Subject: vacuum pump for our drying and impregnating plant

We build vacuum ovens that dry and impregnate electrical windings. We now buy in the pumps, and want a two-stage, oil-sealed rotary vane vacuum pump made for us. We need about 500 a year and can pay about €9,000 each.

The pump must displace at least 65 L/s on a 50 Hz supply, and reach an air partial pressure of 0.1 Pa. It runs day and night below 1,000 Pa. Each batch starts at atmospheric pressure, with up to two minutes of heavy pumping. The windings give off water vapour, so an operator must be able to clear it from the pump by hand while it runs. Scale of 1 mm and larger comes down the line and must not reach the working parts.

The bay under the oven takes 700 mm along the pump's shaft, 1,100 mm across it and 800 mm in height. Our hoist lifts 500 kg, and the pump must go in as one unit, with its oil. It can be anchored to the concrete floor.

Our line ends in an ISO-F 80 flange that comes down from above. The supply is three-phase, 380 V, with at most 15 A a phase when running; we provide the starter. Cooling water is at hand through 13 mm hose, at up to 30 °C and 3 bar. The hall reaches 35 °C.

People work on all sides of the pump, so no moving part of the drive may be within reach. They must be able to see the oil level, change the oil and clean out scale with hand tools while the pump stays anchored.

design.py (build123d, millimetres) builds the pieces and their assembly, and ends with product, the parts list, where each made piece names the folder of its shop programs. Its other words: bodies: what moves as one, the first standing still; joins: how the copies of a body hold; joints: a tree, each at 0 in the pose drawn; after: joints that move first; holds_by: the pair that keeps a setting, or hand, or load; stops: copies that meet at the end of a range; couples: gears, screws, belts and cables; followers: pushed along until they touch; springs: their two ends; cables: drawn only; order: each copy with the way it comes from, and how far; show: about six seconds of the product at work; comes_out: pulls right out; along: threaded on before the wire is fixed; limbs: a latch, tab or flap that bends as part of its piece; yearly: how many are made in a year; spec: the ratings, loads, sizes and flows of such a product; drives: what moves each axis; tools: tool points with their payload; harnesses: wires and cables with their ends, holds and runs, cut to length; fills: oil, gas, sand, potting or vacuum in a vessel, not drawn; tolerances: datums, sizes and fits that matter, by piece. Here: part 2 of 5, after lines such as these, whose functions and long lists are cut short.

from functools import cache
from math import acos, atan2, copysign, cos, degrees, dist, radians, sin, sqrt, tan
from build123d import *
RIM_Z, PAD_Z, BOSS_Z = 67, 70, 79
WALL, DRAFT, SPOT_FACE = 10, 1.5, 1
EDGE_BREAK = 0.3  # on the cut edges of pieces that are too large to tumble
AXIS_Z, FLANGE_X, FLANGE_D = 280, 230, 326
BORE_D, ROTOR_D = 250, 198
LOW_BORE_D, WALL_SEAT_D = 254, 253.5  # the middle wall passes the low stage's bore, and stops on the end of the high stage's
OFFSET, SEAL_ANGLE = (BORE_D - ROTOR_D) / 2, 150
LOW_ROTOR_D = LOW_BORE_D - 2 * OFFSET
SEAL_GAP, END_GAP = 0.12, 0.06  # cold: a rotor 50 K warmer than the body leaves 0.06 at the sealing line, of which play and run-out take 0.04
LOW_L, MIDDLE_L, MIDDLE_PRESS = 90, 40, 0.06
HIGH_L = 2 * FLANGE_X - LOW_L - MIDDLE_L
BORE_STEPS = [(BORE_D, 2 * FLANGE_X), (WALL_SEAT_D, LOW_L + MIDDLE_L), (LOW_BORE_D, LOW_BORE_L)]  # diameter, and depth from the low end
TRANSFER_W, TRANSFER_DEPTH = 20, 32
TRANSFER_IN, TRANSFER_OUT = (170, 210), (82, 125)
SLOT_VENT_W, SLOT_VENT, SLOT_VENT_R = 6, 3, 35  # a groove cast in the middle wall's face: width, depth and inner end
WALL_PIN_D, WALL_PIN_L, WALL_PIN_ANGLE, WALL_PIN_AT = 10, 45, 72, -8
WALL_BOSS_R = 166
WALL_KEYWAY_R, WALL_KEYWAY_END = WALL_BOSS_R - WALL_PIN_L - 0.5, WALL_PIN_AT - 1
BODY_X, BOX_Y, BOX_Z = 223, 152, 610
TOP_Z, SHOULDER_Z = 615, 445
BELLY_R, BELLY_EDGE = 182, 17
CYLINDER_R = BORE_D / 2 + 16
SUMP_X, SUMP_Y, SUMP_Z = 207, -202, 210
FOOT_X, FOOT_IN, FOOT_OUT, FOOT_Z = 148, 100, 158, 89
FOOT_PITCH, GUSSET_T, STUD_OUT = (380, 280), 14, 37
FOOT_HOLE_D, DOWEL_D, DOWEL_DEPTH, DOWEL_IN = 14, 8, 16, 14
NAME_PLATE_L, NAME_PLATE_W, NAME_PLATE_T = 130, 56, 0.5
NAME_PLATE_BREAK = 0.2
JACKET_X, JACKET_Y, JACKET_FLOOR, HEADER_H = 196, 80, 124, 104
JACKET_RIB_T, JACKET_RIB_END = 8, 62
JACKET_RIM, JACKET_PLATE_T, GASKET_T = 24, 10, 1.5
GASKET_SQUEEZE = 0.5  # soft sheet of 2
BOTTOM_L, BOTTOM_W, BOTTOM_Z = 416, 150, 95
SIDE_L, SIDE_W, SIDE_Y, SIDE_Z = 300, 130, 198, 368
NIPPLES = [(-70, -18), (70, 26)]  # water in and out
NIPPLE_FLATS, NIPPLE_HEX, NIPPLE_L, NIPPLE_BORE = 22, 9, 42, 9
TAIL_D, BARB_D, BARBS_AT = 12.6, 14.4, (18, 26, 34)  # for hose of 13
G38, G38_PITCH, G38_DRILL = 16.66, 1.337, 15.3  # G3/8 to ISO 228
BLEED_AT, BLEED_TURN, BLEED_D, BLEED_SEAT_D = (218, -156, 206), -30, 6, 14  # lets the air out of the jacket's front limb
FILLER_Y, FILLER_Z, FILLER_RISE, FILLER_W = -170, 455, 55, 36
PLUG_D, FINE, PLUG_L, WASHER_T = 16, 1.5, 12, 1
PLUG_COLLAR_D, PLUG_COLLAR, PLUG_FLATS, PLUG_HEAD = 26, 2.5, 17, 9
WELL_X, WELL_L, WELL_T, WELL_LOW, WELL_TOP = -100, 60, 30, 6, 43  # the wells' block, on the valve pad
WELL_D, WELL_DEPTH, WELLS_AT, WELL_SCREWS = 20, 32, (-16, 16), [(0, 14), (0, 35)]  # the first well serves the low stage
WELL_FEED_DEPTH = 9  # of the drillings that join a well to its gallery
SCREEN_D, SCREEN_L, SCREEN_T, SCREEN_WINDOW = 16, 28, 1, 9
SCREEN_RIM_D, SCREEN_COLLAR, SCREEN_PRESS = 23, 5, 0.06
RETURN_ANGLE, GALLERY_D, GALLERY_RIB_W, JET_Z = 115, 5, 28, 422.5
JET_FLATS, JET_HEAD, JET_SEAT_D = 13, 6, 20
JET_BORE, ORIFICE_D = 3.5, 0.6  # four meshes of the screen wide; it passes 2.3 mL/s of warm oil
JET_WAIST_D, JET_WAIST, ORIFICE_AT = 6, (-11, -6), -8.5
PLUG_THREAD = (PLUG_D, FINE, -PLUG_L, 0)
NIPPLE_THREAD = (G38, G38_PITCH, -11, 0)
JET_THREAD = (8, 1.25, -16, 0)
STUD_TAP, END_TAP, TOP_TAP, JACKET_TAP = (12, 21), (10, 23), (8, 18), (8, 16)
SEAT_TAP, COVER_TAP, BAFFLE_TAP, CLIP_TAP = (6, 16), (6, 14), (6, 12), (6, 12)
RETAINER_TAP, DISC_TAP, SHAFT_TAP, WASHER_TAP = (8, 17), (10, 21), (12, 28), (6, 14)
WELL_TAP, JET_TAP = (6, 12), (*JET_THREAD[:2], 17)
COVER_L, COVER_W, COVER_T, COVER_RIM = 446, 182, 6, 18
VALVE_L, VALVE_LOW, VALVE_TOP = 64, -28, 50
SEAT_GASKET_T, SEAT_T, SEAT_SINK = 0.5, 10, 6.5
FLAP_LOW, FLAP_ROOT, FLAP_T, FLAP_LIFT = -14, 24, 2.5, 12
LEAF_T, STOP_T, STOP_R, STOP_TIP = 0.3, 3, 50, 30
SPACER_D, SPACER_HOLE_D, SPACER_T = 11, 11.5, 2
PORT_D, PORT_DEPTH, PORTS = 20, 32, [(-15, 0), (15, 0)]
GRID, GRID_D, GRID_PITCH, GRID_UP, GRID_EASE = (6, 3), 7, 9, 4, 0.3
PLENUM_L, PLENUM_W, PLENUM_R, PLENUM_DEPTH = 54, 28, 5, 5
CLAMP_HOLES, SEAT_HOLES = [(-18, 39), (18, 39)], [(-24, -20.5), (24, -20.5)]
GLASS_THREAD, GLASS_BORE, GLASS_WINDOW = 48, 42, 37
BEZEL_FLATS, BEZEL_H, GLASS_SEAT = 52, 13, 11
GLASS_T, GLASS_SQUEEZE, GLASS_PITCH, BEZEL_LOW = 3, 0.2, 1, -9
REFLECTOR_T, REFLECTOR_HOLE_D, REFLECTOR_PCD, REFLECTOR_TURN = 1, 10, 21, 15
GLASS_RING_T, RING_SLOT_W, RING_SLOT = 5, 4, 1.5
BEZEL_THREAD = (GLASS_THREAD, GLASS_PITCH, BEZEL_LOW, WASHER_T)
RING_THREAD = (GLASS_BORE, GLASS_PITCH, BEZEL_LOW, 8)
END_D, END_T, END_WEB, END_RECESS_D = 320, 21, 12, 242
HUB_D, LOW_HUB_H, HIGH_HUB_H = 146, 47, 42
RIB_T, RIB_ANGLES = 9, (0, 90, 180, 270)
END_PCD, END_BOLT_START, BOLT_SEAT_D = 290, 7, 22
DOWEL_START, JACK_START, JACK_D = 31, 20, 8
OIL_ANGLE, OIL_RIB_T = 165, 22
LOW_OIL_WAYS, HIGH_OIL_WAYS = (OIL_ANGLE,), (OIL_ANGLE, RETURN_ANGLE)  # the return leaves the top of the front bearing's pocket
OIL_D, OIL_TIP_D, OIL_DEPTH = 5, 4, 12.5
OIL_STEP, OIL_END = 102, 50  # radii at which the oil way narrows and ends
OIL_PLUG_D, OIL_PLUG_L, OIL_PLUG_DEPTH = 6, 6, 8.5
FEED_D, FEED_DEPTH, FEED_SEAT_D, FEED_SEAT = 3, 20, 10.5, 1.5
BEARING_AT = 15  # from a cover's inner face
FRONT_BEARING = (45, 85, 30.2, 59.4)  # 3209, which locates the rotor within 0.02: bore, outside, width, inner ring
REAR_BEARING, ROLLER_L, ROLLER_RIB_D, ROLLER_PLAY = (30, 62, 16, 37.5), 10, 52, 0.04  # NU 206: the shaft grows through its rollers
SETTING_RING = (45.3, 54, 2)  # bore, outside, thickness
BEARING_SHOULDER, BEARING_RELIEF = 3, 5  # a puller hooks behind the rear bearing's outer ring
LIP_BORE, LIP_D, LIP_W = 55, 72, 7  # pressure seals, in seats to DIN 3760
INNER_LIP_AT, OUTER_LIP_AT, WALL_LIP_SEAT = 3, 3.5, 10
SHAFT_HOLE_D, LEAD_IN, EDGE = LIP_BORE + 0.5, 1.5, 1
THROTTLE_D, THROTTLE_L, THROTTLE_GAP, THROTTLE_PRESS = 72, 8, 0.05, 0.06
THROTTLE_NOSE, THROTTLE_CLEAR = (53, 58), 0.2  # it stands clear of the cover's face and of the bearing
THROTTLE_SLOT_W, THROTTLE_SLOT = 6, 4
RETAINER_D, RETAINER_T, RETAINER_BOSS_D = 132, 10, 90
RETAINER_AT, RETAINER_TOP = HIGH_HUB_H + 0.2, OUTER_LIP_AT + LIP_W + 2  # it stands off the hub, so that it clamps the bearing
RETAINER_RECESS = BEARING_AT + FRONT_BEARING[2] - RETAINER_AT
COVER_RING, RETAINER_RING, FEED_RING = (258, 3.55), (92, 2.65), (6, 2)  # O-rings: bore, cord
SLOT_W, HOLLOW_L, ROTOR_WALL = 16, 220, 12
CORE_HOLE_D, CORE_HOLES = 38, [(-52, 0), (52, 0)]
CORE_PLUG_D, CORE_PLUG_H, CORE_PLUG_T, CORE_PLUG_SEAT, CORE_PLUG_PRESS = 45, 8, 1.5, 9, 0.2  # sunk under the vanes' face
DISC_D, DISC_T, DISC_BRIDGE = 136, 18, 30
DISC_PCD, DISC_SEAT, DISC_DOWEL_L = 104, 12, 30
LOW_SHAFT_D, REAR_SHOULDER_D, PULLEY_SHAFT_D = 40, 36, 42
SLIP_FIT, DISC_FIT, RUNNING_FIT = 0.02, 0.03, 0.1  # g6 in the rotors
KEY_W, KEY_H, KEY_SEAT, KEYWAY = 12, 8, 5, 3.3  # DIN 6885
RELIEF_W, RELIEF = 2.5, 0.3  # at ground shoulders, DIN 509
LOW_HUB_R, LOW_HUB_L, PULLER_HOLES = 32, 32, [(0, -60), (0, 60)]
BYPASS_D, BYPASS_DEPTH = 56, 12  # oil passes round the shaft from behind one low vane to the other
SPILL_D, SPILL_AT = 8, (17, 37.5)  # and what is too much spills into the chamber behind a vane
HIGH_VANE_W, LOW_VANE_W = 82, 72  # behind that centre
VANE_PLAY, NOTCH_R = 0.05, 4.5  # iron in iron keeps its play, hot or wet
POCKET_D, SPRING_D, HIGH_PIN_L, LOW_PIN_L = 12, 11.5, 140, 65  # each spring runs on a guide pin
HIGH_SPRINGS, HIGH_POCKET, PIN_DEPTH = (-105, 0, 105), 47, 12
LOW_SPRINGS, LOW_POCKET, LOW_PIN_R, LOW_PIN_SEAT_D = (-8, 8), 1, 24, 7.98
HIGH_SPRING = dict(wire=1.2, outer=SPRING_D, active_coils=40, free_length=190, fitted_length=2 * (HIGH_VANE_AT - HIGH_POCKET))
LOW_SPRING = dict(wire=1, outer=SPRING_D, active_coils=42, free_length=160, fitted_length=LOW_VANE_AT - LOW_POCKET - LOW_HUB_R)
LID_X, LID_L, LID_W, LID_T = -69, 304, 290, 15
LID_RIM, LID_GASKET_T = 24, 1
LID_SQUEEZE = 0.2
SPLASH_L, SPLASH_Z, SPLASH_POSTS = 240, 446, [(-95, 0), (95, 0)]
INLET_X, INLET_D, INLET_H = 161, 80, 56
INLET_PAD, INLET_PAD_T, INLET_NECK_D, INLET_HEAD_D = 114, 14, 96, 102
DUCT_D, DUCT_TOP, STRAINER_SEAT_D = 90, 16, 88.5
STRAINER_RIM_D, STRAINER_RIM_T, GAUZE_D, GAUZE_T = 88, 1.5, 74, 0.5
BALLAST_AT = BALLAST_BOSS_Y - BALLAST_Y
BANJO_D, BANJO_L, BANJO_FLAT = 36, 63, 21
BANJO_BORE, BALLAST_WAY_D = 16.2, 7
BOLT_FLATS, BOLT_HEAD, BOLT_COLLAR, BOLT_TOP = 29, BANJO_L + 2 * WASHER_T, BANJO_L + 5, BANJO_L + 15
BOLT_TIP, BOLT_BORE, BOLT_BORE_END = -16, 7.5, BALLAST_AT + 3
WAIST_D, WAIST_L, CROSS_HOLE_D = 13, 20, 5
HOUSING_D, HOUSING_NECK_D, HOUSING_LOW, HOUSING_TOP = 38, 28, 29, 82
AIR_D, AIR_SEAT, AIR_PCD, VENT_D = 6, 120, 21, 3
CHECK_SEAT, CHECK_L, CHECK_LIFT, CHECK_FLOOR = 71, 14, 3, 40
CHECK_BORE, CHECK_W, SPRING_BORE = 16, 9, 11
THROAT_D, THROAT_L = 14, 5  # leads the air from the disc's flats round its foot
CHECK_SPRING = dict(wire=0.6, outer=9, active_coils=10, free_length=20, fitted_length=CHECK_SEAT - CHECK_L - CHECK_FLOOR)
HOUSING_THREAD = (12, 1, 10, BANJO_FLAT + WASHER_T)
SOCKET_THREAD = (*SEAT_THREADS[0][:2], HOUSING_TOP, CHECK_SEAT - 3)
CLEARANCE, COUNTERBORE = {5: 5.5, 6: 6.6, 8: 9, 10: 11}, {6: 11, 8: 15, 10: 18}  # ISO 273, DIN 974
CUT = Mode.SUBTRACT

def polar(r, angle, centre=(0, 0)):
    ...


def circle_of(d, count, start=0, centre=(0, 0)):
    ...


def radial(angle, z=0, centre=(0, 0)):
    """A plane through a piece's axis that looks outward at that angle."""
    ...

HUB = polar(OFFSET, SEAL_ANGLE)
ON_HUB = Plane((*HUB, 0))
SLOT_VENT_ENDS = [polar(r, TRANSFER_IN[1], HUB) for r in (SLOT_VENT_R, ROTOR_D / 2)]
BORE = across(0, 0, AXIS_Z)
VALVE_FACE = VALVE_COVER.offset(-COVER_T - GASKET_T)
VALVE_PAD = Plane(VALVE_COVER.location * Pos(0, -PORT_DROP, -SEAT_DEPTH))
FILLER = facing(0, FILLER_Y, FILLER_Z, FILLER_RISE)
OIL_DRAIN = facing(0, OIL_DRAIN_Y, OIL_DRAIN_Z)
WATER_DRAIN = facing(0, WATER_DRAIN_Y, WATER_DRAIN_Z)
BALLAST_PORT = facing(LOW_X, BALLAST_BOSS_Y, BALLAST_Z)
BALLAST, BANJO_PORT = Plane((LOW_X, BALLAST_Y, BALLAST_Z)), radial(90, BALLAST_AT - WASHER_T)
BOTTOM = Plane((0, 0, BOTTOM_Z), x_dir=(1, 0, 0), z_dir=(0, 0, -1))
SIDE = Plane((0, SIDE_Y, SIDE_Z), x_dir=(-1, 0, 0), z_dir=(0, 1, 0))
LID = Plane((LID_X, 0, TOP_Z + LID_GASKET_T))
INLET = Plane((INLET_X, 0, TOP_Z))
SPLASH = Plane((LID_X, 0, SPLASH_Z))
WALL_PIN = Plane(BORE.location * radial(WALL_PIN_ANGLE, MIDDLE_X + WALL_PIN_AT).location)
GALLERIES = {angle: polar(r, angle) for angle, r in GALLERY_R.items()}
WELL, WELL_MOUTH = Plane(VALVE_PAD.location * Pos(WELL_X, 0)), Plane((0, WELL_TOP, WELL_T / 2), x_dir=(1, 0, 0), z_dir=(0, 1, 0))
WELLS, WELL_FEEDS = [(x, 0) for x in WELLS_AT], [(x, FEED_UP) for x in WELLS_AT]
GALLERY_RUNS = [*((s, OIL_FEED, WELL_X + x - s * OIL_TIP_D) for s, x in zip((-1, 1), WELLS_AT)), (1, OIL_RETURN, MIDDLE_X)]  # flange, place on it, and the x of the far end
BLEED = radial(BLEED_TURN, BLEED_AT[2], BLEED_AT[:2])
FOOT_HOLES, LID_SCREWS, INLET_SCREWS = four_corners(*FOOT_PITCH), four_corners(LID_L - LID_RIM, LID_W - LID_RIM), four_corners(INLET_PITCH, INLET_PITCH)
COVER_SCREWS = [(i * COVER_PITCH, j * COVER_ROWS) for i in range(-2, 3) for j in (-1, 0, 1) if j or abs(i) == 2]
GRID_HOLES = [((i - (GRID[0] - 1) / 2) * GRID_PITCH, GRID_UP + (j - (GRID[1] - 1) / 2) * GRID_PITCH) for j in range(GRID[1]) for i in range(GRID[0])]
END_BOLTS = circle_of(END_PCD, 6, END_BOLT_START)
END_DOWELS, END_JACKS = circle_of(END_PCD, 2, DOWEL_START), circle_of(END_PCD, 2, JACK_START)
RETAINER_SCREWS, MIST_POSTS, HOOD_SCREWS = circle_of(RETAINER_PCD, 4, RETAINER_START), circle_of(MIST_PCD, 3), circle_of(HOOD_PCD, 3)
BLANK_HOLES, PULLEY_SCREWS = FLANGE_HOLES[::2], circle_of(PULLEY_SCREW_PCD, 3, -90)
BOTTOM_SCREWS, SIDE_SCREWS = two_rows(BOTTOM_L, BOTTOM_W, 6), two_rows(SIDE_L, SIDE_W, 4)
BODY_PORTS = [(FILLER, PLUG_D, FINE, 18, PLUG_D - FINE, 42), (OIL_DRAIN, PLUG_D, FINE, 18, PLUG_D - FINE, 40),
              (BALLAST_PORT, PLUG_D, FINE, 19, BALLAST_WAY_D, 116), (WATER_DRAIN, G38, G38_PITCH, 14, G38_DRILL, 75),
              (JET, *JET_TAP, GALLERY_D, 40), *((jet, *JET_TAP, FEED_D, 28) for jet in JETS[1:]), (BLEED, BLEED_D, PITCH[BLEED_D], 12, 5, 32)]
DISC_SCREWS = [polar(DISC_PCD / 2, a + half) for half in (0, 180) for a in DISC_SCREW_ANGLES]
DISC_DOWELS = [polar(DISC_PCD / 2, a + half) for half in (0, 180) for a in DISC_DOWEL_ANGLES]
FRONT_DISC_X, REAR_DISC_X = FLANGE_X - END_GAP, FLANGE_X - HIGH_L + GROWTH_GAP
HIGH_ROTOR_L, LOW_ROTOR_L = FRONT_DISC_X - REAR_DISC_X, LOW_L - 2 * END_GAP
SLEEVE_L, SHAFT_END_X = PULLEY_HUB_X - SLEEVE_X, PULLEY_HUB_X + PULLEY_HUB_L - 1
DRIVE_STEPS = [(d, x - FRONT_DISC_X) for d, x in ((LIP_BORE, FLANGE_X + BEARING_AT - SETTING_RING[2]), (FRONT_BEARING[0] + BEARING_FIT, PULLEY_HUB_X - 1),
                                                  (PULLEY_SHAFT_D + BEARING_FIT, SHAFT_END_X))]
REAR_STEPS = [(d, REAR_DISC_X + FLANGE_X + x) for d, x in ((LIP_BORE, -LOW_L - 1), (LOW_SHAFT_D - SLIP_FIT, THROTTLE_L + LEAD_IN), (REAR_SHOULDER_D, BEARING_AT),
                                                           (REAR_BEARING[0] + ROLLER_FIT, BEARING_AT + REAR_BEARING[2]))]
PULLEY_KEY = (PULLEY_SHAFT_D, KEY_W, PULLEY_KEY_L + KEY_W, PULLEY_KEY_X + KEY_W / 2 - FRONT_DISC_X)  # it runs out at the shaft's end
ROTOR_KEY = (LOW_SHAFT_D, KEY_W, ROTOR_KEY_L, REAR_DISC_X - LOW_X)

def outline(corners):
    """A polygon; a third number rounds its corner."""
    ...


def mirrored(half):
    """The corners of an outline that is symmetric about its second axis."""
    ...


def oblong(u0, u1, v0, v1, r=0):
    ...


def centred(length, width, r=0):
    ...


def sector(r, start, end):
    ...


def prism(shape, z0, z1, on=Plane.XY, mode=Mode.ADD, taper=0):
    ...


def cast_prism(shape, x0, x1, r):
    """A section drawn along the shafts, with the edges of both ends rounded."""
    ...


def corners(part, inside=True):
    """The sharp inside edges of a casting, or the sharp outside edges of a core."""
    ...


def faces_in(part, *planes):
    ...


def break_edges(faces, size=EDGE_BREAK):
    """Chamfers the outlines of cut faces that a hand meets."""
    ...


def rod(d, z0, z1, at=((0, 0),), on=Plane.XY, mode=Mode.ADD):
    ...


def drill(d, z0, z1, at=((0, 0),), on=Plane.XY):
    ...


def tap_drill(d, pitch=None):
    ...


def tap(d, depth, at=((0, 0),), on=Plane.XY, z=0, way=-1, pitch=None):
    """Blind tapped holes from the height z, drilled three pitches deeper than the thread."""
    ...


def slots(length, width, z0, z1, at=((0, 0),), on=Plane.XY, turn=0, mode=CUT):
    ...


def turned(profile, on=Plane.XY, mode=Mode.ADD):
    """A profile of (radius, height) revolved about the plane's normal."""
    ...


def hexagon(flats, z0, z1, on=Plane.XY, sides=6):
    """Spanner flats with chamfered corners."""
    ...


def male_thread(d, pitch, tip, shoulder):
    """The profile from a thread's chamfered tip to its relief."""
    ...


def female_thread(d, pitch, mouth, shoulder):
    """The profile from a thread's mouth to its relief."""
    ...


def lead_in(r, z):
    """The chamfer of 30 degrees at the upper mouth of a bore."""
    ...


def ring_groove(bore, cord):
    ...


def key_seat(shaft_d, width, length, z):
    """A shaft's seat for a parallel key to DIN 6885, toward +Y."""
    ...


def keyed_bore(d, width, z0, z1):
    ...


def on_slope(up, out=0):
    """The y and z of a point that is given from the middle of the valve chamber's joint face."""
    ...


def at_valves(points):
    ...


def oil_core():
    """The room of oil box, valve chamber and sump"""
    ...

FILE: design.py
def water_core():
    """The cooling jacket and its openings. A rib parts inlet from outlet, so that the water goes down to the belly and back; air passes over its edge"""
    with BuildSketch() as ring:
        with Locations((0, AXIS_Z)):
            Circle(BELLY_R - WALL)
            Circle(CYLINDER_R, mode=CUT)
        add(oblong(-BELLY_R, JACKET_Y, SUMP_Z - 1, BOX_Z), mode=CUT)
        add(oblong(-BELLY_R, BELLY_R, JACKET_FLOOR, AXIS_Z + CYLINDER_R), mode=Mode.INTERSECT)
        fillet(ring.edges().filter_by(GeomType.LINE).vertices(), 7)
    rib, window_x, window_z, header_x = JACKET_RIB_T / 2, SIDE_L / 2 - JACKET_RIM, SIDE_W / 2 - JACKET_RIM, SIDE_L / 2 - WALL - 2
    front, back, low, high = JACKET_Y + 8, SIDE_Y - JACKET_RIM, SIDE_Z - HEADER_H / 2, SIDE_Z + HEADER_H / 2
    header = outline([(back, low, 7), (back, high, 7), (front, high, 7), (front, high - 18, 7), (CYLINDER_R + 1, low, 7)])
    with BuildPart() as core:
        prism(ring.sketch & oblong(-BELLY_R, JACKET_RIB_END, 0, AXIS_Z), -3 * rib, 3 * rib, Plane.YZ)
        for s in (-1, 1):
            cast_prism(ring.sketch, s * rib, s * JACKET_X, 5)
            cast_prism(header, s * (rib + 1), s * header_x, 5)
            prism(oblong(s * (rib + 2), s * window_x, -window_z, window_z, 10), -30, 10, SIDE)
        drill(2 * CYLINDER_R, -JACKET_X, JACKET_X, on=BORE)
        prism(centred(BOTTOM_L - 2 * JACKET_RIM, BOTTOM_W - 2 * JACKET_RIM, 10), -36, 10, BOTTOM)
    return core.part


def body_skin():
    """The outside of the body's casting."""
    with BuildPart() as skin:
        # Oil box and valve chamber
        housing = [(BOX_Y, AXIS_Z - 40), (BOX_Y, BOX_Z, 6), (-BOX_Y, BOX_Z, 6), (-BOX_Y, SHOULDER_Z, 6), on_slope(COVER_W / 2 - 1, 6), on_slope(-COVER_W / 2, 6), on_slope(-COVER_W / 2, -100)]
        cast_prism(outline(housing), -BODY_X, BODY_X, 4)
        prism(centred(2 * COVER_L, COVER_W + 20), 0, 10, VALVE_FACE, CUT)
        # Belly, cover flanges and sump
        half = [(0, FLANGE_X), (FLANGE_D / 2, FLANGE_X, 2), (FLANGE_D / 2, BODY_X - 0.5), (BELLY_R, BODY_X - 0.5, BELLY_EDGE)]
        turned(half + [(c[0], -c[1], *c[2:]) for c in reversed(half)], BORE)
        with BuildPart() as sump:
            cast_prism(outline([(SUMP_Y, AXIS_Z + 20), (SUMP_Y, SUMP_Z, 7), (-140, SUMP_Z - 32), (-100, SUMP_Z), (-100, AXIS_Z + 20)]), -SUMP_X, SUMP_X, 3)
            prism(oblong(-25, 25, -25, 53, 24.5), -45, 0, OIL_DRAIN, taper=DRAFT)
            fillet(sump.edges(Select.NEW), 4)
            fillet(sump.faces().sort_by(Axis.Y)[0].edges(), 2)
        fillet(skin.edges(Select.NEW), 3)
        turned([(0, 0), (BANJO_D / 2, 0, 1), (BANJO_D / 2 + 1.5, -68), (0, -68)], BALLAST_PORT)
        fillet(skin.edges(Select.NEW), 2)
        # Splayed feet, each with a gusset on its inner side
        for sy in (-1, 1):
            leg = outline([(sy * (FOOT_IN + 2), PAD_Z - 3), (sy * FOOT_OUT, PAD_Z - 3), (sy * FOOT_OUT, FOOT_Z, 3), (sy * (FOOT_IN + 11), FOOT_Z, 5), (sy * 70, 143), (sy * 55, 137)])
            gusset = outline([(sy * FOOT_IN, FOOT_Z - 8), (sy * FOOT_OUT, FOOT_Z - 8), (sy * FOOT_OUT, FOOT_Z + 3, 6), (sy * 128, 166), (sy * 76, 126)])
            for sx in (-1, 1):
                cast_prism(leg, sx * FOOT_X, sx * BODY_X, 2)
                cast_prism(gusset, sx * FOOT_X, sx * (FOOT_X + GUSSET_T), 2)
        split(bisect_by=Plane.XY.offset(PAD_Z))
        # Pads and bosses
        prism(centred(LID_L + 1, LID_W + 1, 3), BOX_Z - TOP_Z - 4, -LID_GASKET_T, LID)
        prism(centred(INLET_PAD + 2, INLET_PAD + 2, 4), BOX_Z - TOP_Z - 3, 0, INLET)
        prism(centred(BOTTOM_L, BOTTOM_W, 8), -32, 0, BOTTOM)
        fillet(skin.edges(Select.NEW), 3)
        prism(centred(SIDE_L + 3, SIDE_W + 3, 10), -60, 0, SIDE, taper=DRAFT)
        fillet(skin.edges(Select.NEW), 4)
        low, high = (tuple(FILLER.from_local_coords((0, up, 0)))[1:] for up in (-24, 17))
        cast_prism(outline([low, (*high, 4), (6 - BOX_Y, high[1]), (6 - BOX_Y, low[1] - 6), (low[0], low[1] - 6)]), -FILLER_W / 2, FILLER_W / 2, 2.5)
        prism(outline([(-27, 40), (-27, -16, 8), (27, -16, 8), (27, 40)]), -60, 0, WATER_DRAIN, taper=1)
        fillet(skin.edges(Select.NEW), 3)
        roots = corners(skin.part)
        feet = roots.filter_by_position(Axis.Z, PAD_Z, 170).filter_by(lambda e: abs(e.center().X) < 200 and abs(e.center().Y) > 70)
        filler = roots.filter_by(lambda e: (e.center() - FILLER.origin).length < 35)
        fillet(feet + filler + roots.filter_by_position(Axis.Z, BOX_Z - 5, TOP_Z), 2)
        # The cover flanges blend into the oil box, then into the belly
        for shortest, r in ((400, 3), (130, 1.8)):
            fillet([e for e in corners(skin.part).filter_by(GeomType.CIRCLE) if e.length > shortest], r)
    return skin.part


def make_body():
    """A sling through the bore lifts the casting; two round the belly, inside the feet, lift the built pump."""
    with BuildPart() as body:
        add(body_skin())
        break_edges(faces_in(body.part, INLET, VALVE_FACE, BOTTOM, Plane.XY.offset(PAD_Z)))
        fillet(faces_in(body.part, SIDE).edges(), EDGE_BREAK)
        add(oil_core(), mode=CUT)
        add(water_core(), mode=CUT)
        for d, depth in BORE_STEPS:
            drill(d, -FLANGE_X, depth - FLANGE_X, on=BORE)
        for s in (-1, 1):
            tap(*END_TAP, END_BOLTS, BORE, s * FLANGE_X, -s)
            drill(DOWEL_D, s * FLANGE_X, s * (FLANGE_X - DOWEL_DEPTH), END_DOWELS, BORE)
        for s, mouth, end in GALLERY_RUNS:
            drill(GALLERY_D, s * FLANGE_X, end, [mouth], BORE)
            drill(FEED_SEAT_D, s * FLANGE_X, s * (FLANGE_X - FEED_SEAT), [mouth], BORE)
        drill(WALL_PIN_D, WALL_KEYWAY_R, WALL_BOSS_R, on=WALL_PIN)
        drill(FOOT_HOLE_D, PAD_Z, FOOT_Z, FOOT_HOLES)
        # Inlet duct, with the strainer's seat
        seat, throat = STRAINER_SEAT_D / 2, INLET_D / 2
        turned([(0, 0), (seat, 0), (seat, -STRAINER_RIM_T), (throat, -STRAINER_RIM_T), (throat, -DUCT_TOP), (DUCT_D / 2, -DUCT_TOP, 4), (DUCT_D / 2, AXIS_Z - TOP_Z), (0, AXIS_Z - TOP_Z)], INLET, CUT)
        tap(*TOP_TAP, INLET_SCREWS, INLET)
        tap(*TOP_TAP, LID_SCREWS, LID, -LID_GASKET_T)
        tap(*BAFFLE_TAP, SPLASH_POSTS, SPLASH)
        # Exhaust ports and valve chamber
        drill(PORT_D, -PORT_DEPTH, 0, at_valves(PORTS), VALVE_PAD)
        tap(*SEAT_TAP, at_valves(CLAMP_HOLES + SEAT_HOLES), VALVE_PAD)
        drill(OIL_TIP_D, -WELL_FEED_DEPTH, 0, WELL_FEEDS, WELL)
        drill(FEED_SEAT_D, -FEED_SEAT, 0, WELL_FEEDS, WELL)
        tap(*WELL_TAP, WELL_SCREWS, WELL)
        tap(*COVER_TAP, COVER_SCREWS, VALVE_FACE)
        for face, d, pitch, depth, passage, reach in BODY_PORTS:
            tap(d, depth, on=face, pitch=pitch)
            drill(passage, -reach, 0, on=face)
        # Jacket
        tap(*JACKET_TAP, BOTTOM_SCREWS, BOTTOM)
        tap(*JACKET_TAP, SIDE_SCREWS, SIDE)
        drill(BLEED_SEAT_D, 0, WALL, on=BLEED)
    return body.part


def transfer_core():
    """Gas leaves the high stage by one notch, follows the groove in the middle wall's rim and enters the low stage by the other.
    The return jet's oil gives up its air in the groove, and runs down it into the high stage"""
    rim = BORE_D / 2 + 15
    ways = [((TRANSFER_OUT[0], TRANSFER_IN[1]), (0, 0), BORE_D / 2 - TRANSFER_DEPTH, -TRANSFER_W / 2, TRANSFER_W / 2, 2),
            (TRANSFER_IN, HUB, ROTOR_D / 2 - 3, 1 - TRANSFER_W / 2, MIDDLE_L - 8, 0), (TRANSFER_OUT, HUB, LOW_ROTOR_D / 2 - 3, 8 - MIDDLE_L, TRANSFER_W / 2 - 1, 0)]
    with BuildPart() as core:
        for (start, end), centre, r, z0, z1, short in ways:
            with BuildPart() as way:
                with BuildSketch(Plane.XY.offset(z0)) as plan:
                    add(sector(BORE_D, start + short, end - short))
                    Circle(rim - short, mode=Mode.INTERSECT)
                    with Locations(centre):
                        Circle(r, mode=CUT)
                    fillet(plan.vertices(), 4)
                extrude(amount=z1 - z0)
                fillet(way.edges().filter_by(Plane.XY), 3)
    return core.part


def middle_wall_bore():
    """The seat of the seal between the stages, and the shaft hole"""
    half, floor = MIDDLE_L / 2, WALL_LIP_SEAT - MIDDLE_L / 2
    return [(LIP_D / 2 + EDGE, -half), (LIP_D / 2, LEAD_IN - half), (LIP_D / 2, floor), (SHAFT_HOLE_D / 2, floor), *lead_in(SHAFT_HOLE_D / 2, half)]


def slot_vent():
    """The room between the high vanes drains by this groove into the transfer notch"""
    with BuildPart() as groove:
        with BuildSketch(Plane.XY.offset(MIDDLE_L / 2 - SLOT_VENT)):
            SlotCenterPoint((Vector(SLOT_VENT_ENDS[0]) + SLOT_VENT_ENDS[1]) / 2, SLOT_VENT_ENDS[1], SLOT_VENT_W)
        extrude(amount=WALL, taper=-10)
        fillet(groove.edges().group_by(Axis.Z)[0], 2)
    return groove.part


def make_middle_wall():
    """It goes in chilled, and its keyway slides over the wall pin"""
    r, half = (WALL_SEAT_D + MIDDLE_PRESS) / 2, MIDDLE_L / 2
    with BuildPart() as wall:
        turned([(0, -half), (r, -half), (r, half - EDGE), (r - 0.4, half), (0, half)])
        add(transfer_core(), mode=CUT)
        turned([(0, -half), *middle_wall_bore(), (0, half)], ON_HUB, CUT)
        slots(MIDDLE_L + WALL_PIN_D, WALL_PIN_D, WALL_KEYWAY_R, r, on=radial(WALL_PIN_ANGLE, WALL_KEYWAY_END + half))
        add(slot_vent(), mode=CUT)
    return wall.part


def cover_rib(angle, thickness):
    """A rib that falls from the hub to the rim, with a round back and a filleted root."""
    turn, end, root, half = radians(angle - SEAL_ANGLE), END_RECESS_D / 2 + 3, END_WEB - 0.1, thickness / 2
    start = OFFSET * cos(turn) + sqrt((HUB_D / 2) ** 2 - (OFFSET * sin(turn)) ** 2) - 3
    high, low = LOW_HUB_H - 0.5, END_T - 1
    flank = [(half + 5, 1), (half + 5, root), (half + 0.4, root, 2.5), (half - 0.8, LOW_HUB_H)]
    side = [(start - 4, 1), (end, 1), (end, low), (start, high), (start - 4, LOW_HUB_H - 16)]
    with BuildPart() as rib:
        prism(outline(mirrored(flank)), start - 8, end + 5, Plane.YZ.rotated((0, 0, angle)))
        prism(outline(side), -thickness, thickness, Plane.XZ.rotated((0, 0, angle)), Mode.INTERSECT)
        fillet([edge for edge in rib.edges() if abs(edge.center().Z - (high + low) / 2) < 0.01], half - 1.5)
    return rib.part


@cache
def cover_casting(oil_ways):
    """An end cover: a rim, an eccentric hub, four thin ribs, and a round one for each oil way."""
    r, recess, hub = END_D / 2, END_RECESS_D / 2, HUB_D / 2
    with BuildPart() as cover:
        turned([(0, 0), (r + 0.3, 0), (r - 0.3, END_T, 2.5), (recess + 0.5, END_T, 2), (recess - 0.5, END_WEB, 4), (0, END_WEB)])
        turned([(0, END_WEB - 1), (hub + 8, END_WEB - 1), (hub + 8, END_WEB), (hub + 1.5, END_WEB, 4), (hub, LOW_HUB_H, 2.5), (0, LOW_HUB_H)], ON_HUB)
        for angle in RIB_ANGLES:
            add(cover_rib(angle, RIB_T))
        for angle in oil_ways:
            add(cover_rib(angle, OIL_RIB_T))
        fillet(corners(cover.part), 1.5)
    return cover.part


def end_cover(oil_ways):
    """The ground face lies on z = 0."""
    with BuildPart() as cover:
        add(cover_casting(oil_ways))
        for angle in oil_ways:
            way = radial(angle, OIL_DEPTH)
            turned([(0, OIL_END), (OIL_TIP_D / 2, OIL_END), (OIL_TIP_D / 2, OIL_STEP - 0.3), (OIL_D / 2, OIL_STEP), (OIL_D / 2, END_D / 2), (0, END_D / 2)], way, CUT)
            drill(OIL_PLUG_D, END_D / 2 - OIL_PLUG_DEPTH, END_D / 2 + 1, on=way)
            drill(FEED_D, 0, OIL_DEPTH, [GALLERIES[angle]])
        ring_groove(*COVER_RING)
        drill(CLEARANCE[10], 0, END_T, END_BOLTS)
        drill(BOLT_SEAT_D, END_T - SPOT_FACE, END_T, END_BOLTS)
        drill(DOWEL_D, 0, END_T, END_DOWELS)
        drill(JACK_D, 0, END_T, END_JACKS)  # tapped, for jacking screws
    return cover.part


def low_cover_bore():
    """The stepped blind seat of the throttle ring and the roller bearing's outer ring"""
    mouth, r, seat = THROTTLE_D / 2, REAR_BEARING[1] / 2, BEARING_AT + REAR_BEARING[2]
    relief = [(r - BEARING_SHOULDER, seat), (r - BEARING_SHOULDER, seat + BEARING_RELIEF), (0, seat + BEARING_RELIEF)]
    return [(mouth + EDGE / 2, 0), (mouth, EDGE), (mouth, THROTTLE_L), (r + EDGE / 2, THROTTLE_L), (r, THROTTLE_L + EDGE), (r, seat), *relief]


def make_low_cover():
    with BuildPart() as cover:
        add(end_cover(LOW_OIL_WAYS))
        turned([(0, 0), *low_cover_bore()], ON_HUB, CUT)
        mirror(about=Plane.XY, mode=Mode.REPLACE)
    return cover.part


def high_cover_bore():
    """The shaft hole and the seats of lip seal and bearing"""
    r = FRONT_BEARING[1] / 2
    return [(SHAFT_HOLE_D / 2, INNER_LIP_AT), (LIP_D / 2, INNER_LIP_AT), *lead_in(LIP_D / 2, BEARING_AT), (r, BEARING_AT), *lead_in(r, HIGH_HUB_H)]


def make_high_cover():
    with BuildPart() as cover:
        add(end_cover(HIGH_OIL_WAYS))
        split(bisect_by=Plane.XY.offset(HIGH_HUB_H), keep=Keep.BOTTOM)
        turned([(0, 0), (SHAFT_HOLE_D / 2, 0), *high_cover_bore(), (0, HIGH_HUB_H)], ON_HUB, CUT)
        tap(*RETAINER_TAP, RETAINER_SCREWS, ON_HUB, HIGH_HUB_H)
    return cover.part


def make_throttle_ring():
    """Closes the rear bearing's pocket, and meters oil along the shaft into the low stage; z = 0 is the cover's face"""
    r, bore, (inner, outer) = (THROTTLE_D + THROTTLE_PRESS) / 2, LOW_SHAFT_D / 2 + THROTTLE_GAP, (d / 2 for d in THROTTLE_NOSE)
    face, end = THROTTLE_CLEAR, BEARING_AT - THROTTLE_CLEAR
    nose = [(outer, THROTTLE_L), (outer, end), (inner, end), (inner, THROTTLE_L)]
    with BuildPart() as ring:
        turned([(bore, face), (r, face), (r, THROTTLE_L - EDGE), (r - 0.4, THROTTLE_L), *nose, (bore, THROTTLE_L)])
        prism(centred(2 * r, THROTTLE_SLOT_W), end - THROTTLE_SLOT, end, mode=CUT)
    return ring.part


def make_setting_ring():
    """Lies between the journal's shoulder and the front bearing, and is ground to give its rotor the end gap"""
    return make_ring(*SETTING_RING)


def make_seal_retainer():
    """Centres on the front bearing's outer ring, clamps it and carries the outer lip seal"""
    r, top, rim, boss = FRONT_BEARING[1] / 2 + 0.03, OUTER_LIP_AT + LIP_W, RETAINER_D / 2, RETAINER_BOSS_D / 2
    with BuildPart() as retainer:
        outside = [(rim, 0), (rim, RETAINER_T, 1), (boss, RETAINER_T, 1), (boss, RETAINER_TOP, 1)]
        seal_seat = [(LIP_BORE / 2 + 1, RETAINER_TOP), (LIP_BORE / 2 + 1, top), (LIP_D / 2, top), (LIP_D / 2, RETAINER_RECESS + EDGE), (LIP_D / 2 + EDGE / 2, RETAINER_RECESS)]
        turned(outside + seal_seat + [(r, RETAINER_RECESS), (r, EDGE / 2), (r + EDGE / 2, 0)])
        ring_groove(*RETAINER_RING)
        drill(CLEARANCE[8], 0, RETAINER_T, RETAINER_SCREWS)
    return retainer.part


# Rotors and vanes


def rotor_hollow():
    """The room in a rotor half. It is blasted clean through its two core holes, which are then plugged; no other hole enters it."""
    r = ROTOR_D / 2
    with BuildPart() as core:
        with BuildSketch(Plane.XY.offset(-HOLLOW_L / 2)) as hollow:
            Circle(r - ROTOR_WALL)
            add(oblong(-r, r, -r, SLOT_W / 2 + ROTOR_WALL), mode=CUT)
            fillet(hollow.vertices(), 6)
        extrude(amount=HOLLOW_L)
        fillet(core.edges().filter_by(Plane.XY), 4)
    return core.part


def make_rotor_half():
    half = HIGH_ROTOR_L / 2
    with BuildPart() as rotor:
        rod(ROTOR_D - 2 * SEAL_GAP, -half, half)
        split(bisect_by=Plane.ZX.offset(SLOT_W / 2))
        add(rotor_hollow(), mode=CUT)
        drill(CORE_HOLE_D, 0, SLOT_W / 2 + ROTOR_WALL, CORE_HOLES, Plane.ZX)
        drill(CORE_PLUG_D, 0, SLOT_W / 2 + CORE_PLUG_SEAT, CORE_HOLES, Plane.ZX)
        for s in (-1, 1):
            floor = s * (half - DISC_T)
            drill(DISC_D, floor, s * half)
            tap(*DISC_TAP, DISC_SCREWS[:3], z=floor, way=-s)
            drill(DOWEL_D, floor, floor - s * DOWEL_DEPTH, DISC_DOWELS[:2])
    return rotor.part


def journal(steps):
    """A disc that is let into the high rotor's end, with its shaft along +z: steps of (diameter, end)."""
    profile, z = [(0, -DISC_T), (DISC_D / 2 - 1, -DISC_T), ((DISC_D - DISC_FIT) / 2, 1 - DISC_T), ((DISC_D - DISC_FIT) / 2, 0)], 0
    for d, end in steps:
        profile += [(d / 2 - RELIEF, z), (d / 2 - RELIEF, z + RELIEF_W), (d / 2, z + RELIEF_W), (d / 2, end - LEAD_IN), (d / 2 - 0.5, end)]
        z = end
    with BuildPart() as shaft:
        turned(profile + [(0, z)])
        for s in (-1, 1):
            prism(oblong(s * DISC_BRIDGE, s * DISC_D, -SLOT_W / 2, SLOT_W / 2), -DISC_T, 0, mode=CUT)
        drill(CLEARANCE[10], -DISC_T, 0, DISC_SCREWS)
        drill(COUNTERBORE[10], -DISC_SEAT, 0, DISC_SCREWS)
        drill(DOWEL_D, -DISC_T, 0, DISC_DOWELS)
    return shaft.part

def make_drive_journal():
    """The thread in the middle of its end takes an eye bolt to lift the high rotor, and a stud to draw the pulley on."""
    with BuildPart() as shaft:
        add(journal(DRIVE_STEPS))
        key_seat(*PULLEY_KEY)
        tap(*SHAFT_TAP, z=SHAFT_END_X - FRONT_DISC_X)
        tap(*WASHER_TAP, PULLEY_SCREWS, z=SHAFT_END_X - FRONT_DISC_X)
    return shaft.part


def make_rear_journal():
    with BuildPart() as shaft:
        add(journal(REAR_STEPS))
        key_seat(*ROTOR_KEY)
    return shaft.part


def make_low_rotor():
    half = LOW_ROTOR_L / 2
    with BuildPart() as rotor:
        rod(LOW_ROTOR_D - 2 * SEAL_GAP, -half, half)
        with BuildSketch(Plane.XZ):
            Rectangle(LOW_ROTOR_D, LOW_L)
            Rectangle(2 * LOW_HUB_R, LOW_HUB_L, mode=CUT)
        extrude(amount=SLOT_W / 2, both=True, mode=CUT)
        keyed_bore(LOW_SHAFT_D, KEY_W, BYPASS_DEPTH - half, half - BYPASS_DEPTH)
        for s in (-1, 1):
            drill(BYPASS_D, s * (half - BYPASS_DEPTH), s * half)
        drill(SPILL_D, 0, LOW_ROTOR_D / 2, [SPILL_AT], Plane.YZ)
        tap(*TOP_TAP, PULLER_HOLES, z=-half, way=1)
        drill(tap_drill(TOP_TAP[0]), -half, half, PULLER_HOLES)
        for angle in (0, 180):
            drill(LOW_PIN_SEAT_D, LOW_PIN_R, LOW_HUB_R, [(z, 0) for z in LOW_SPRINGS], radial(angle))
    return rotor.part


def vane(width, length):
    """A plate with a half-round tip, whose centre is the origin."""
    t = SLOT_W - VANE_PLAY
    with BuildPart() as plate:
        with BuildSketch():
            Circle(t / 2)
            Rectangle(width, t, align=(Align.MAX, Align.CENTER))
        extrude(amount=length / 2, both=True)
    return plate.part


def make_high_vane():
    notch = DISC_BRIDGE + 1 - (ROTOR_D - SLOT_W) / 2
    with BuildPart() as plate:
        add(vane(HIGH_VANE_W, HIGH_ROTOR_L))
        for s in (-1, 1):
            prism(oblong(-2 * HIGH_VANE_W, notch, s * (HIGH_L / 2 - DISC_T - 3), s * HIGH_L, NOTCH_R), -SLOT_W, SLOT_W, Plane.XZ, CUT)
        drill(POCKET_D, -HIGH_VANE_W, -HIGH_POCKET, [(0, z) for z in HIGH_SPRINGS], Plane.YZ)
        drill(DOWEL_D, -HIGH_POCKET, PIN_DEPTH - HIGH_POCKET, [(0, z) for z in HIGH_SPRINGS], Plane.YZ)
    return plate.part


def make_low_vane():
    notch = LOW_HUB_R + 1 - (LOW_ROTOR_D - SLOT_W) / 2
    with BuildPart() as plate:
        add(vane(LOW_VANE_W, LOW_ROTOR_L))
        prism(oblong(-2 * LOW_VANE_W, notch, -LOW_HUB_L / 2 - 2, LOW_HUB_L / 2 + 2, NOTCH_R), -SLOT_W, SLOT_W, Plane.XZ, CUT)
        drill(POCKET_D, -LOW_VANE_W, -LOW_POCKET, [(0, z) for z in LOW_SPRINGS], Plane.YZ)
    return plate.part


def coil(wire, outer, fitted_length, **_):
    return make_ring(outer - 2 * wire, outer, fitted_length)


def make_high_spring():
    return coil(**HIGH_SPRING)


def make_low_spring():
    return coil(**LOW_SPRING)


def make_seal_sleeve():
    bore, r = FRONT_BEARING[0] / 2, LIP_BORE / 2
    with BuildPart() as sleeve:
        turned([(bore, 1), (bore + 0.5, 0), (r, 0), (r, SLEEVE_L - 2.5), (r - 1, SLEEVE_L), (bore, SLEEVE_L)])
    return sleeve.part


# Exhaust valves


def valve_plate(low, thickness, hole_d=CLEARANCE[6]):
    with BuildPart() as plate:
        prism(oblong(-VALVE_L / 2, VALVE_L / 2, low, VALVE_TOP, 3), 0, thickness)
        drill(hole_d, 0, thickness, CLAMP_HOLES)
    return plate.part


def plenum():
    return oblong(-PLENUM_L / 2, PLENUM_L / 2, GRID_UP - PLENUM_W / 2, GRID_UP + PLENUM_W / 2, PLENUM_R)


def make_seat_gasket(thickness=SEAT_GASKET_T):
    with BuildPart() as gasket:
        add(valve_plate(VALVE_LOW, thickness))
        prism(plenum(), 0, PLENUM_DEPTH, mode=CUT)
        drill(CLEARANCE[6], 0, thickness, SEAT_HOLES)
    return gasket.part


def make_valve_seat():
    with BuildPart() as seat:
        add(make_seat_gasket(SEAT_T))
        with Locations(*[(*hole, SEAT_T) for hole in GRID_HOLES]):
            CounterSinkHole(GRID_D / 2, GRID_D / 2 + GRID_EASE, counter_sink_angle=90)
        drill(COUNTERBORE[6], SEAT_T - SEAT_SINK, SEAT_T, SEAT_HOLES)
    return seat.part


def make_valve_flap():
    return valve_plate(FLAP_LOW, FLAP_T, SPACER_HOLE_D)


def make_flap_spacer():
    """The screws clamp through it: the flap's root is squeezed by a fifth, and the leaf presses the flap shut"""
    return make_ring(CLEARANCE[6], SPACER_D, SPACER_T)


def make_valve_leaf():
    return valve_plate(FLAP_LOW, LEAF_T)


def make_valve_stop():
    """Clamps the flap's upper edge, and curves away so gently that the leaf can roll onto it."""
    outer = STOP_R + STOP_T
    root = FLAP_ROOT + outer * tan(radians(FLAP_LIFT / 2))
    bend = [polar(r, 270 - FLAP_LIFT, (root, outer)) for r in (outer, STOP_R)]
    tip = [polar(STOP_TIP, 180 - FLAP_LIFT, p) for p in bend]
    with BuildPart() as stop:
        with BuildSketch(Plane.YZ):
            with BuildLine():
                Polyline((root, STOP_T), (VALVE_TOP, STOP_T), (VALVE_TOP, 0), (root, 0))
                CenterArc((root, outer), outer, 270, -FLAP_LIFT)
                Polyline(bend[0], *tip, bend[1])
                CenterArc((root, outer), STOP_R, 270, -FLAP_LIFT)
            make_face()
        extrude(amount=VALVE_L / 2, both=True)
        drill(CLEARANCE[6], 0, STOP_T, CLAMP_HOLES)
    return stop.part


# Cover plates and their gaskets


def cover_plate(length, width, thickness, corner, hole_d, holes, rim=0):
    with BuildPart() as plate:
        with BuildSketch():
            RectangleRounded(length, width, corner)
            if rim:
                RectangleRounded(length - 2 * rim, width - 2 * rim, 10, mode=CUT)
            with Locations(*holes):
                Circle(hole_d / 2, mode=CUT)
        extrude(amount=thickness)
    return plate.part


def valve_cover_blank(window_d):
    with BuildPart() as blank:
        add(cover_plate(COVER_L, COVER_W, COVER_T, 5, CLEARANCE[6], COVER_SCREWS))
        drill(window_d, 0, COVER_T)
    return blank.part


def make_valve_cover():
    with BuildPart() as cover:
        add(valve_cover_blank(GLASS_THREAD))
        break_edges(faces_in(cover.part, Plane.XY, Plane.XY.offset(COVER_T)))
    return cover.part


def make_valve_cover_gasket():
    return cover_plate(COVER_L, COVER_W, GASKET_T + GASKET_SQUEEZE, 5, CLEARANCE[6], COVER_SCREWS, COVER_RIM - 1)


def jacket_plate(length, width, screws):
    return cover_plate(length, width, JACKET_PLATE_T, 8, CLEARANCE[8], screws)


def make_bottom_plate():
    return jacket_plate(BOTTOM_L, BOTTOM_W, BOTTOM_SCREWS)


def make_bottom_gasket():
    return cover_plate(BOTTOM_L, BOTTOM_W, GASKET_T + GASKET_SQUEEZE, 8, CLEARANCE[8], BOTTOM_SCREWS, JACKET_RIM)


def make_side_plate():
    with BuildPart() as plate:
        add(jacket_plate(SIDE_L, SIDE_W, SIDE_SCREWS))
        drill(G38, 0, JACKET_PLATE_T, NIPPLES)
    return plate.part


def make_side_gasket():
    return cover_plate(SIDE_L, SIDE_W, GASKET_T + GASKET_SQUEEZE, 8, CLEARANCE[8], SIDE_SCREWS, JACKET_RIM)


def make_lid_gasket():
    return cover_plate(LID_L, LID_W, LID_GASKET_T + LID_SQUEEZE, 3, CLEARANCE[8], LID_SCREWS, LID_RIM)


def name_plate_blank():
    return centred(NAME_PLATE_L, NAME_PLATE_W, 1)


def make_name_plate():
    with BuildPart() as plate:
        prism(name_plate_blank(), 0, NAME_PLATE_T)
        break_edges(faces_in(plate.part, Plane.XY.offset(NAME_PLATE_T)), NAME_PLATE_BREAK)
    return plate.part


# Fittings


def make_glass_bezel():
    r, seat = GLASS_THREAD / 2, (GLASS_BORE - GLASS_PITCH) / 2
    with BuildPart() as bezel:
        hexagon(BEZEL_FLATS, WASHER_T, BEZEL_H - 1, sides=8)
        turned([(0, BEZEL_LOW), *male_thread(*BEZEL_THREAD), (r, BEZEL_H - 1), (r - 1, BEZEL_H), (0, BEZEL_H)])
        turned([(0, BEZEL_LOW), *female_thread(*RING_THREAD), (seat, RING_THREAD[3]), (seat, GLASS_SEAT), (GLASS_WINDOW / 2, GLASS_SEAT), (GLASS_WINDOW / 2, BEZEL_H - 1), (GLASS_WINDOW / 2 + 1, BEZEL_H), (0, BEZEL_H)], mode=CUT)
    return bezel.part


def make_glass_pane():
    with BuildPart() as pane:
        rod(GLASS_BORE - 2, 0, GLASS_T)
    return pane.part


def make_glass_gasket():
    return make_ring(GLASS_WINDOW - 2, GLASS_BORE - GLASS_PITCH - 0.4, WASHER_T + GLASS_SQUEEZE)


def make_bezel_gasket():
    return make_ring(GLASS_THREAD, BEZEL_FLATS + 1, WASHER_T + GLASS_SQUEEZE)


def make_glass_reflector():
    with BuildPart() as reflector:
        rod(GLASS_BORE - 2, 0, REFLECTOR_T)
        drill(REFLECTOR_HOLE_D, 0, REFLECTOR_T, circle_of(REFLECTOR_PCD, 4, REFLECTOR_TURN))
    return reflector.part


def make_glass_ring():
    r, bore = GLASS_BORE / 2, GLASS_WINDOW / 2 - 1.5
    with BuildPart() as ring:
        turned([(bore, 0), (r - 0.7, 0), (r, 0.7), (r, GLASS_RING_T - 0.7), (r - 0.7, GLASS_RING_T), (bore, GLASS_RING_T)])
        prism(centred(GLASS_BORE + 2, RING_SLOT_W), 0, RING_SLOT, mode=CUT)
    return ring.part


def make_oil_plug():
    with BuildPart() as plug:
        turned([(0, -PLUG_L), *male_thread(*PLUG_THREAD), (PLUG_COLLAR_D / 2, 0), (PLUG_COLLAR_D / 2, PLUG_COLLAR, 0.8), (0, PLUG_COLLAR)])
        hexagon(PLUG_FLATS, PLUG_COLLAR - 1, PLUG_HEAD)
    return plug.part


def make_oil_jet():
    """Oil from the gallery goes round its waist, in by the orifice and down the bore; z = 0 is under its head"""
    (d, _, tip, _), (low, high) = JET_THREAD, JET_WAIST
    with BuildPart() as jet:
        turned([(0, tip), *male_thread(*JET_THREAD), (0, 0)])
        hexagon(JET_FLATS, 0, JET_HEAD)
        turned([(JET_WAIST_D / 2, low), (d, low), (d, high), (JET_WAIST_D / 2, high)], mode=CUT)
        drill(JET_BORE, tip, high)
        drill(ORIFICE_D, 0, d, on=radial(90, ORIFICE_AT))
    return jet.part


def make_oil_well():
    """A block with an upright well for each stage; z = 0 lies on the valve pad"""
    with BuildPart() as block:
        prism(oblong(-WELL_L / 2, WELL_L / 2, WELL_LOW, WELL_TOP, 2), 0, WELL_T)
        drill(WELL_D, -WELL_DEPTH, 0, WELLS, WELL_MOUTH)
        drill(OIL_TIP_D, 0, WELL_FEED_DEPTH, WELL_FEEDS)
        drill(CLEARANCE[6], 0, WELL_T, WELL_SCREWS)
    return block.part


def make_oil_screen():
    """A thimble that hangs in a well by its rim; the gauze over its four windows isn't drawn"""
    r, collar, rim = SCREEN_D / 2, (WELL_D + SCREEN_PRESS) / 2, SCREEN_RIM_D / 2
    outside = [(0, -SCREEN_L), (r, -SCREEN_L), (r, -SCREEN_COLLAR), (collar - 0.4, -SCREEN_COLLAR), (collar, EDGE - SCREEN_COLLAR), (collar, 0), (rim, 0), (rim, SCREEN_T)]
    with BuildPart() as screen:
        turned(outside + [(0, SCREEN_T)])
        drill(SCREEN_D - 2 * SCREEN_T, SCREEN_T - SCREEN_L, SCREEN_T)
        for plane in (Plane.XZ, Plane.YZ):
            prism(oblong(-SCREEN_WINDOW / 2, SCREEN_WINDOW / 2, 2 * SCREEN_T - SCREEN_L, -SCREEN_COLLAR - SCREEN_T), -collar, collar, plane, CUT)
    return screen.part


def make_water_nipple():
    """G3/8 with a barbed tail"""
    tip, tail, barb = NIPPLE_THREAD[2], TAIL_D / 2, BARB_D / 2
    barbs = [p for z in BARBS_AT for p in ((tail, z - 0.9), (barb, z), (barb, z + 1))]
    with BuildPart() as nipple:
        turned([(0, tip), *male_thread(*NIPPLE_THREAD), (tail, NIPPLE_HEX), *barbs, (tail - 0.3, NIPPLE_L), (0, NIPPLE_L)])
        hexagon(NIPPLE_FLATS, 0, NIPPLE_HEX)
        drill(NIPPLE_BORE, tip, NIPPLE_L)
    return nipple.part


# Gas ballast valve


def banjo_casting():
    """A barrel with a boss for the housing blended into its upper side; it has stock at both ends."""
    neck = HOUSING_NECK_D / 2
    with BuildPart() as banjo:
        rod(BANJO_D, -2, BANJO_L + 2)
        turned([(0, 0), (neck + 0.6, 0), (neck, BANJO_FLAT), (0, BANJO_FLAT)], BANJO_PORT)
        fillet(banjo.edges(Select.NEW), 2)
    return banjo.part


def make_ballast_banjo():
    with BuildPart() as banjo:
        add(banjo_casting())
        rod(2 * BANJO_D, 0, BANJO_L, mode=Mode.INTERSECT)
        drill(BANJO_BORE, 0, BANJO_L)
        drill(HOUSING_THREAD[0], 0, BANJO_FLAT, on=BANJO_PORT)
    return banjo.part


def make_ballast_bolt():
    """A hollow bolt that clamps the banjo; z = 0 is the body's face."""
    r, low, high = PLUG_D / 2, BALLAST_AT - WAIST_L / 2, BALLAST_AT + WAIST_L / 2
    waist = [(r, low), (WAIST_D / 2, low + 4), (WAIST_D / 2, high - 4), (r, high)]
    with BuildPart() as bolt:
        turned([(0, BOLT_TIP), (r - 1, BOLT_TIP), (r, BOLT_TIP + 1), *waist, (r, BOLT_HEAD), (BANJO_D / 2, BOLT_HEAD), (BANJO_D / 2, BOLT_COLLAR, 0.4), (0, BOLT_COLLAR)])
        hexagon(BOLT_FLATS, BOLT_HEAD + 1, BOLT_TOP)
        drill(BOLT_BORE, BOLT_TIP, BOLT_BORE_END)
        drill(CROSS_HOLE_D, -r, r, on=radial(90, BALLAST_AT))
    return bolt.part


def make_ballast_housing():
    r, (*_, tip, shoulder), stop = HOUSING_D / 2, HOUSING_THREAD, CHECK_SEAT - CHECK_L - CHECK_LIFT
    with BuildPart() as housing:
        outside = [(AIR_D / 2, tip), *male_thread(*HOUSING_THREAD), (HOUSING_NECK_D / 2, shoulder), (HOUSING_NECK_D / 2, HOUSING_LOW - 2), (r, HOUSING_LOW, 1), (r, HOUSING_TOP, 1.5)]
        guide = [*female_thread(*SOCKET_THREAD), (CHECK_BORE / 2, SOCKET_THREAD[3]), (CHECK_BORE / 2, stop)]
        throat = [(THROAT_D / 2, stop), (THROAT_D / 2, stop - THROAT_L), (SPRING_BORE / 2, stop - THROAT_L), (SPRING_BORE / 2, CHECK_FLOOR), (AIR_D / 2, CHECK_FLOOR)]
        turned(outside + guide + throat)
    return housing.part


def make_check_disc():
    """Air passes its two flats; either end seals"""
    with BuildPart() as disc:
        with BuildSketch():
            Circle(CHECK_BORE / 2 - 0.1)
            Rectangle(CHECK_BORE, CHECK_W, mode=Mode.INTERSECT)
        extrude(amount=CHECK_L)
    return disc.part


def make_check_spring():
    return coil(**CHECK_SPRING)
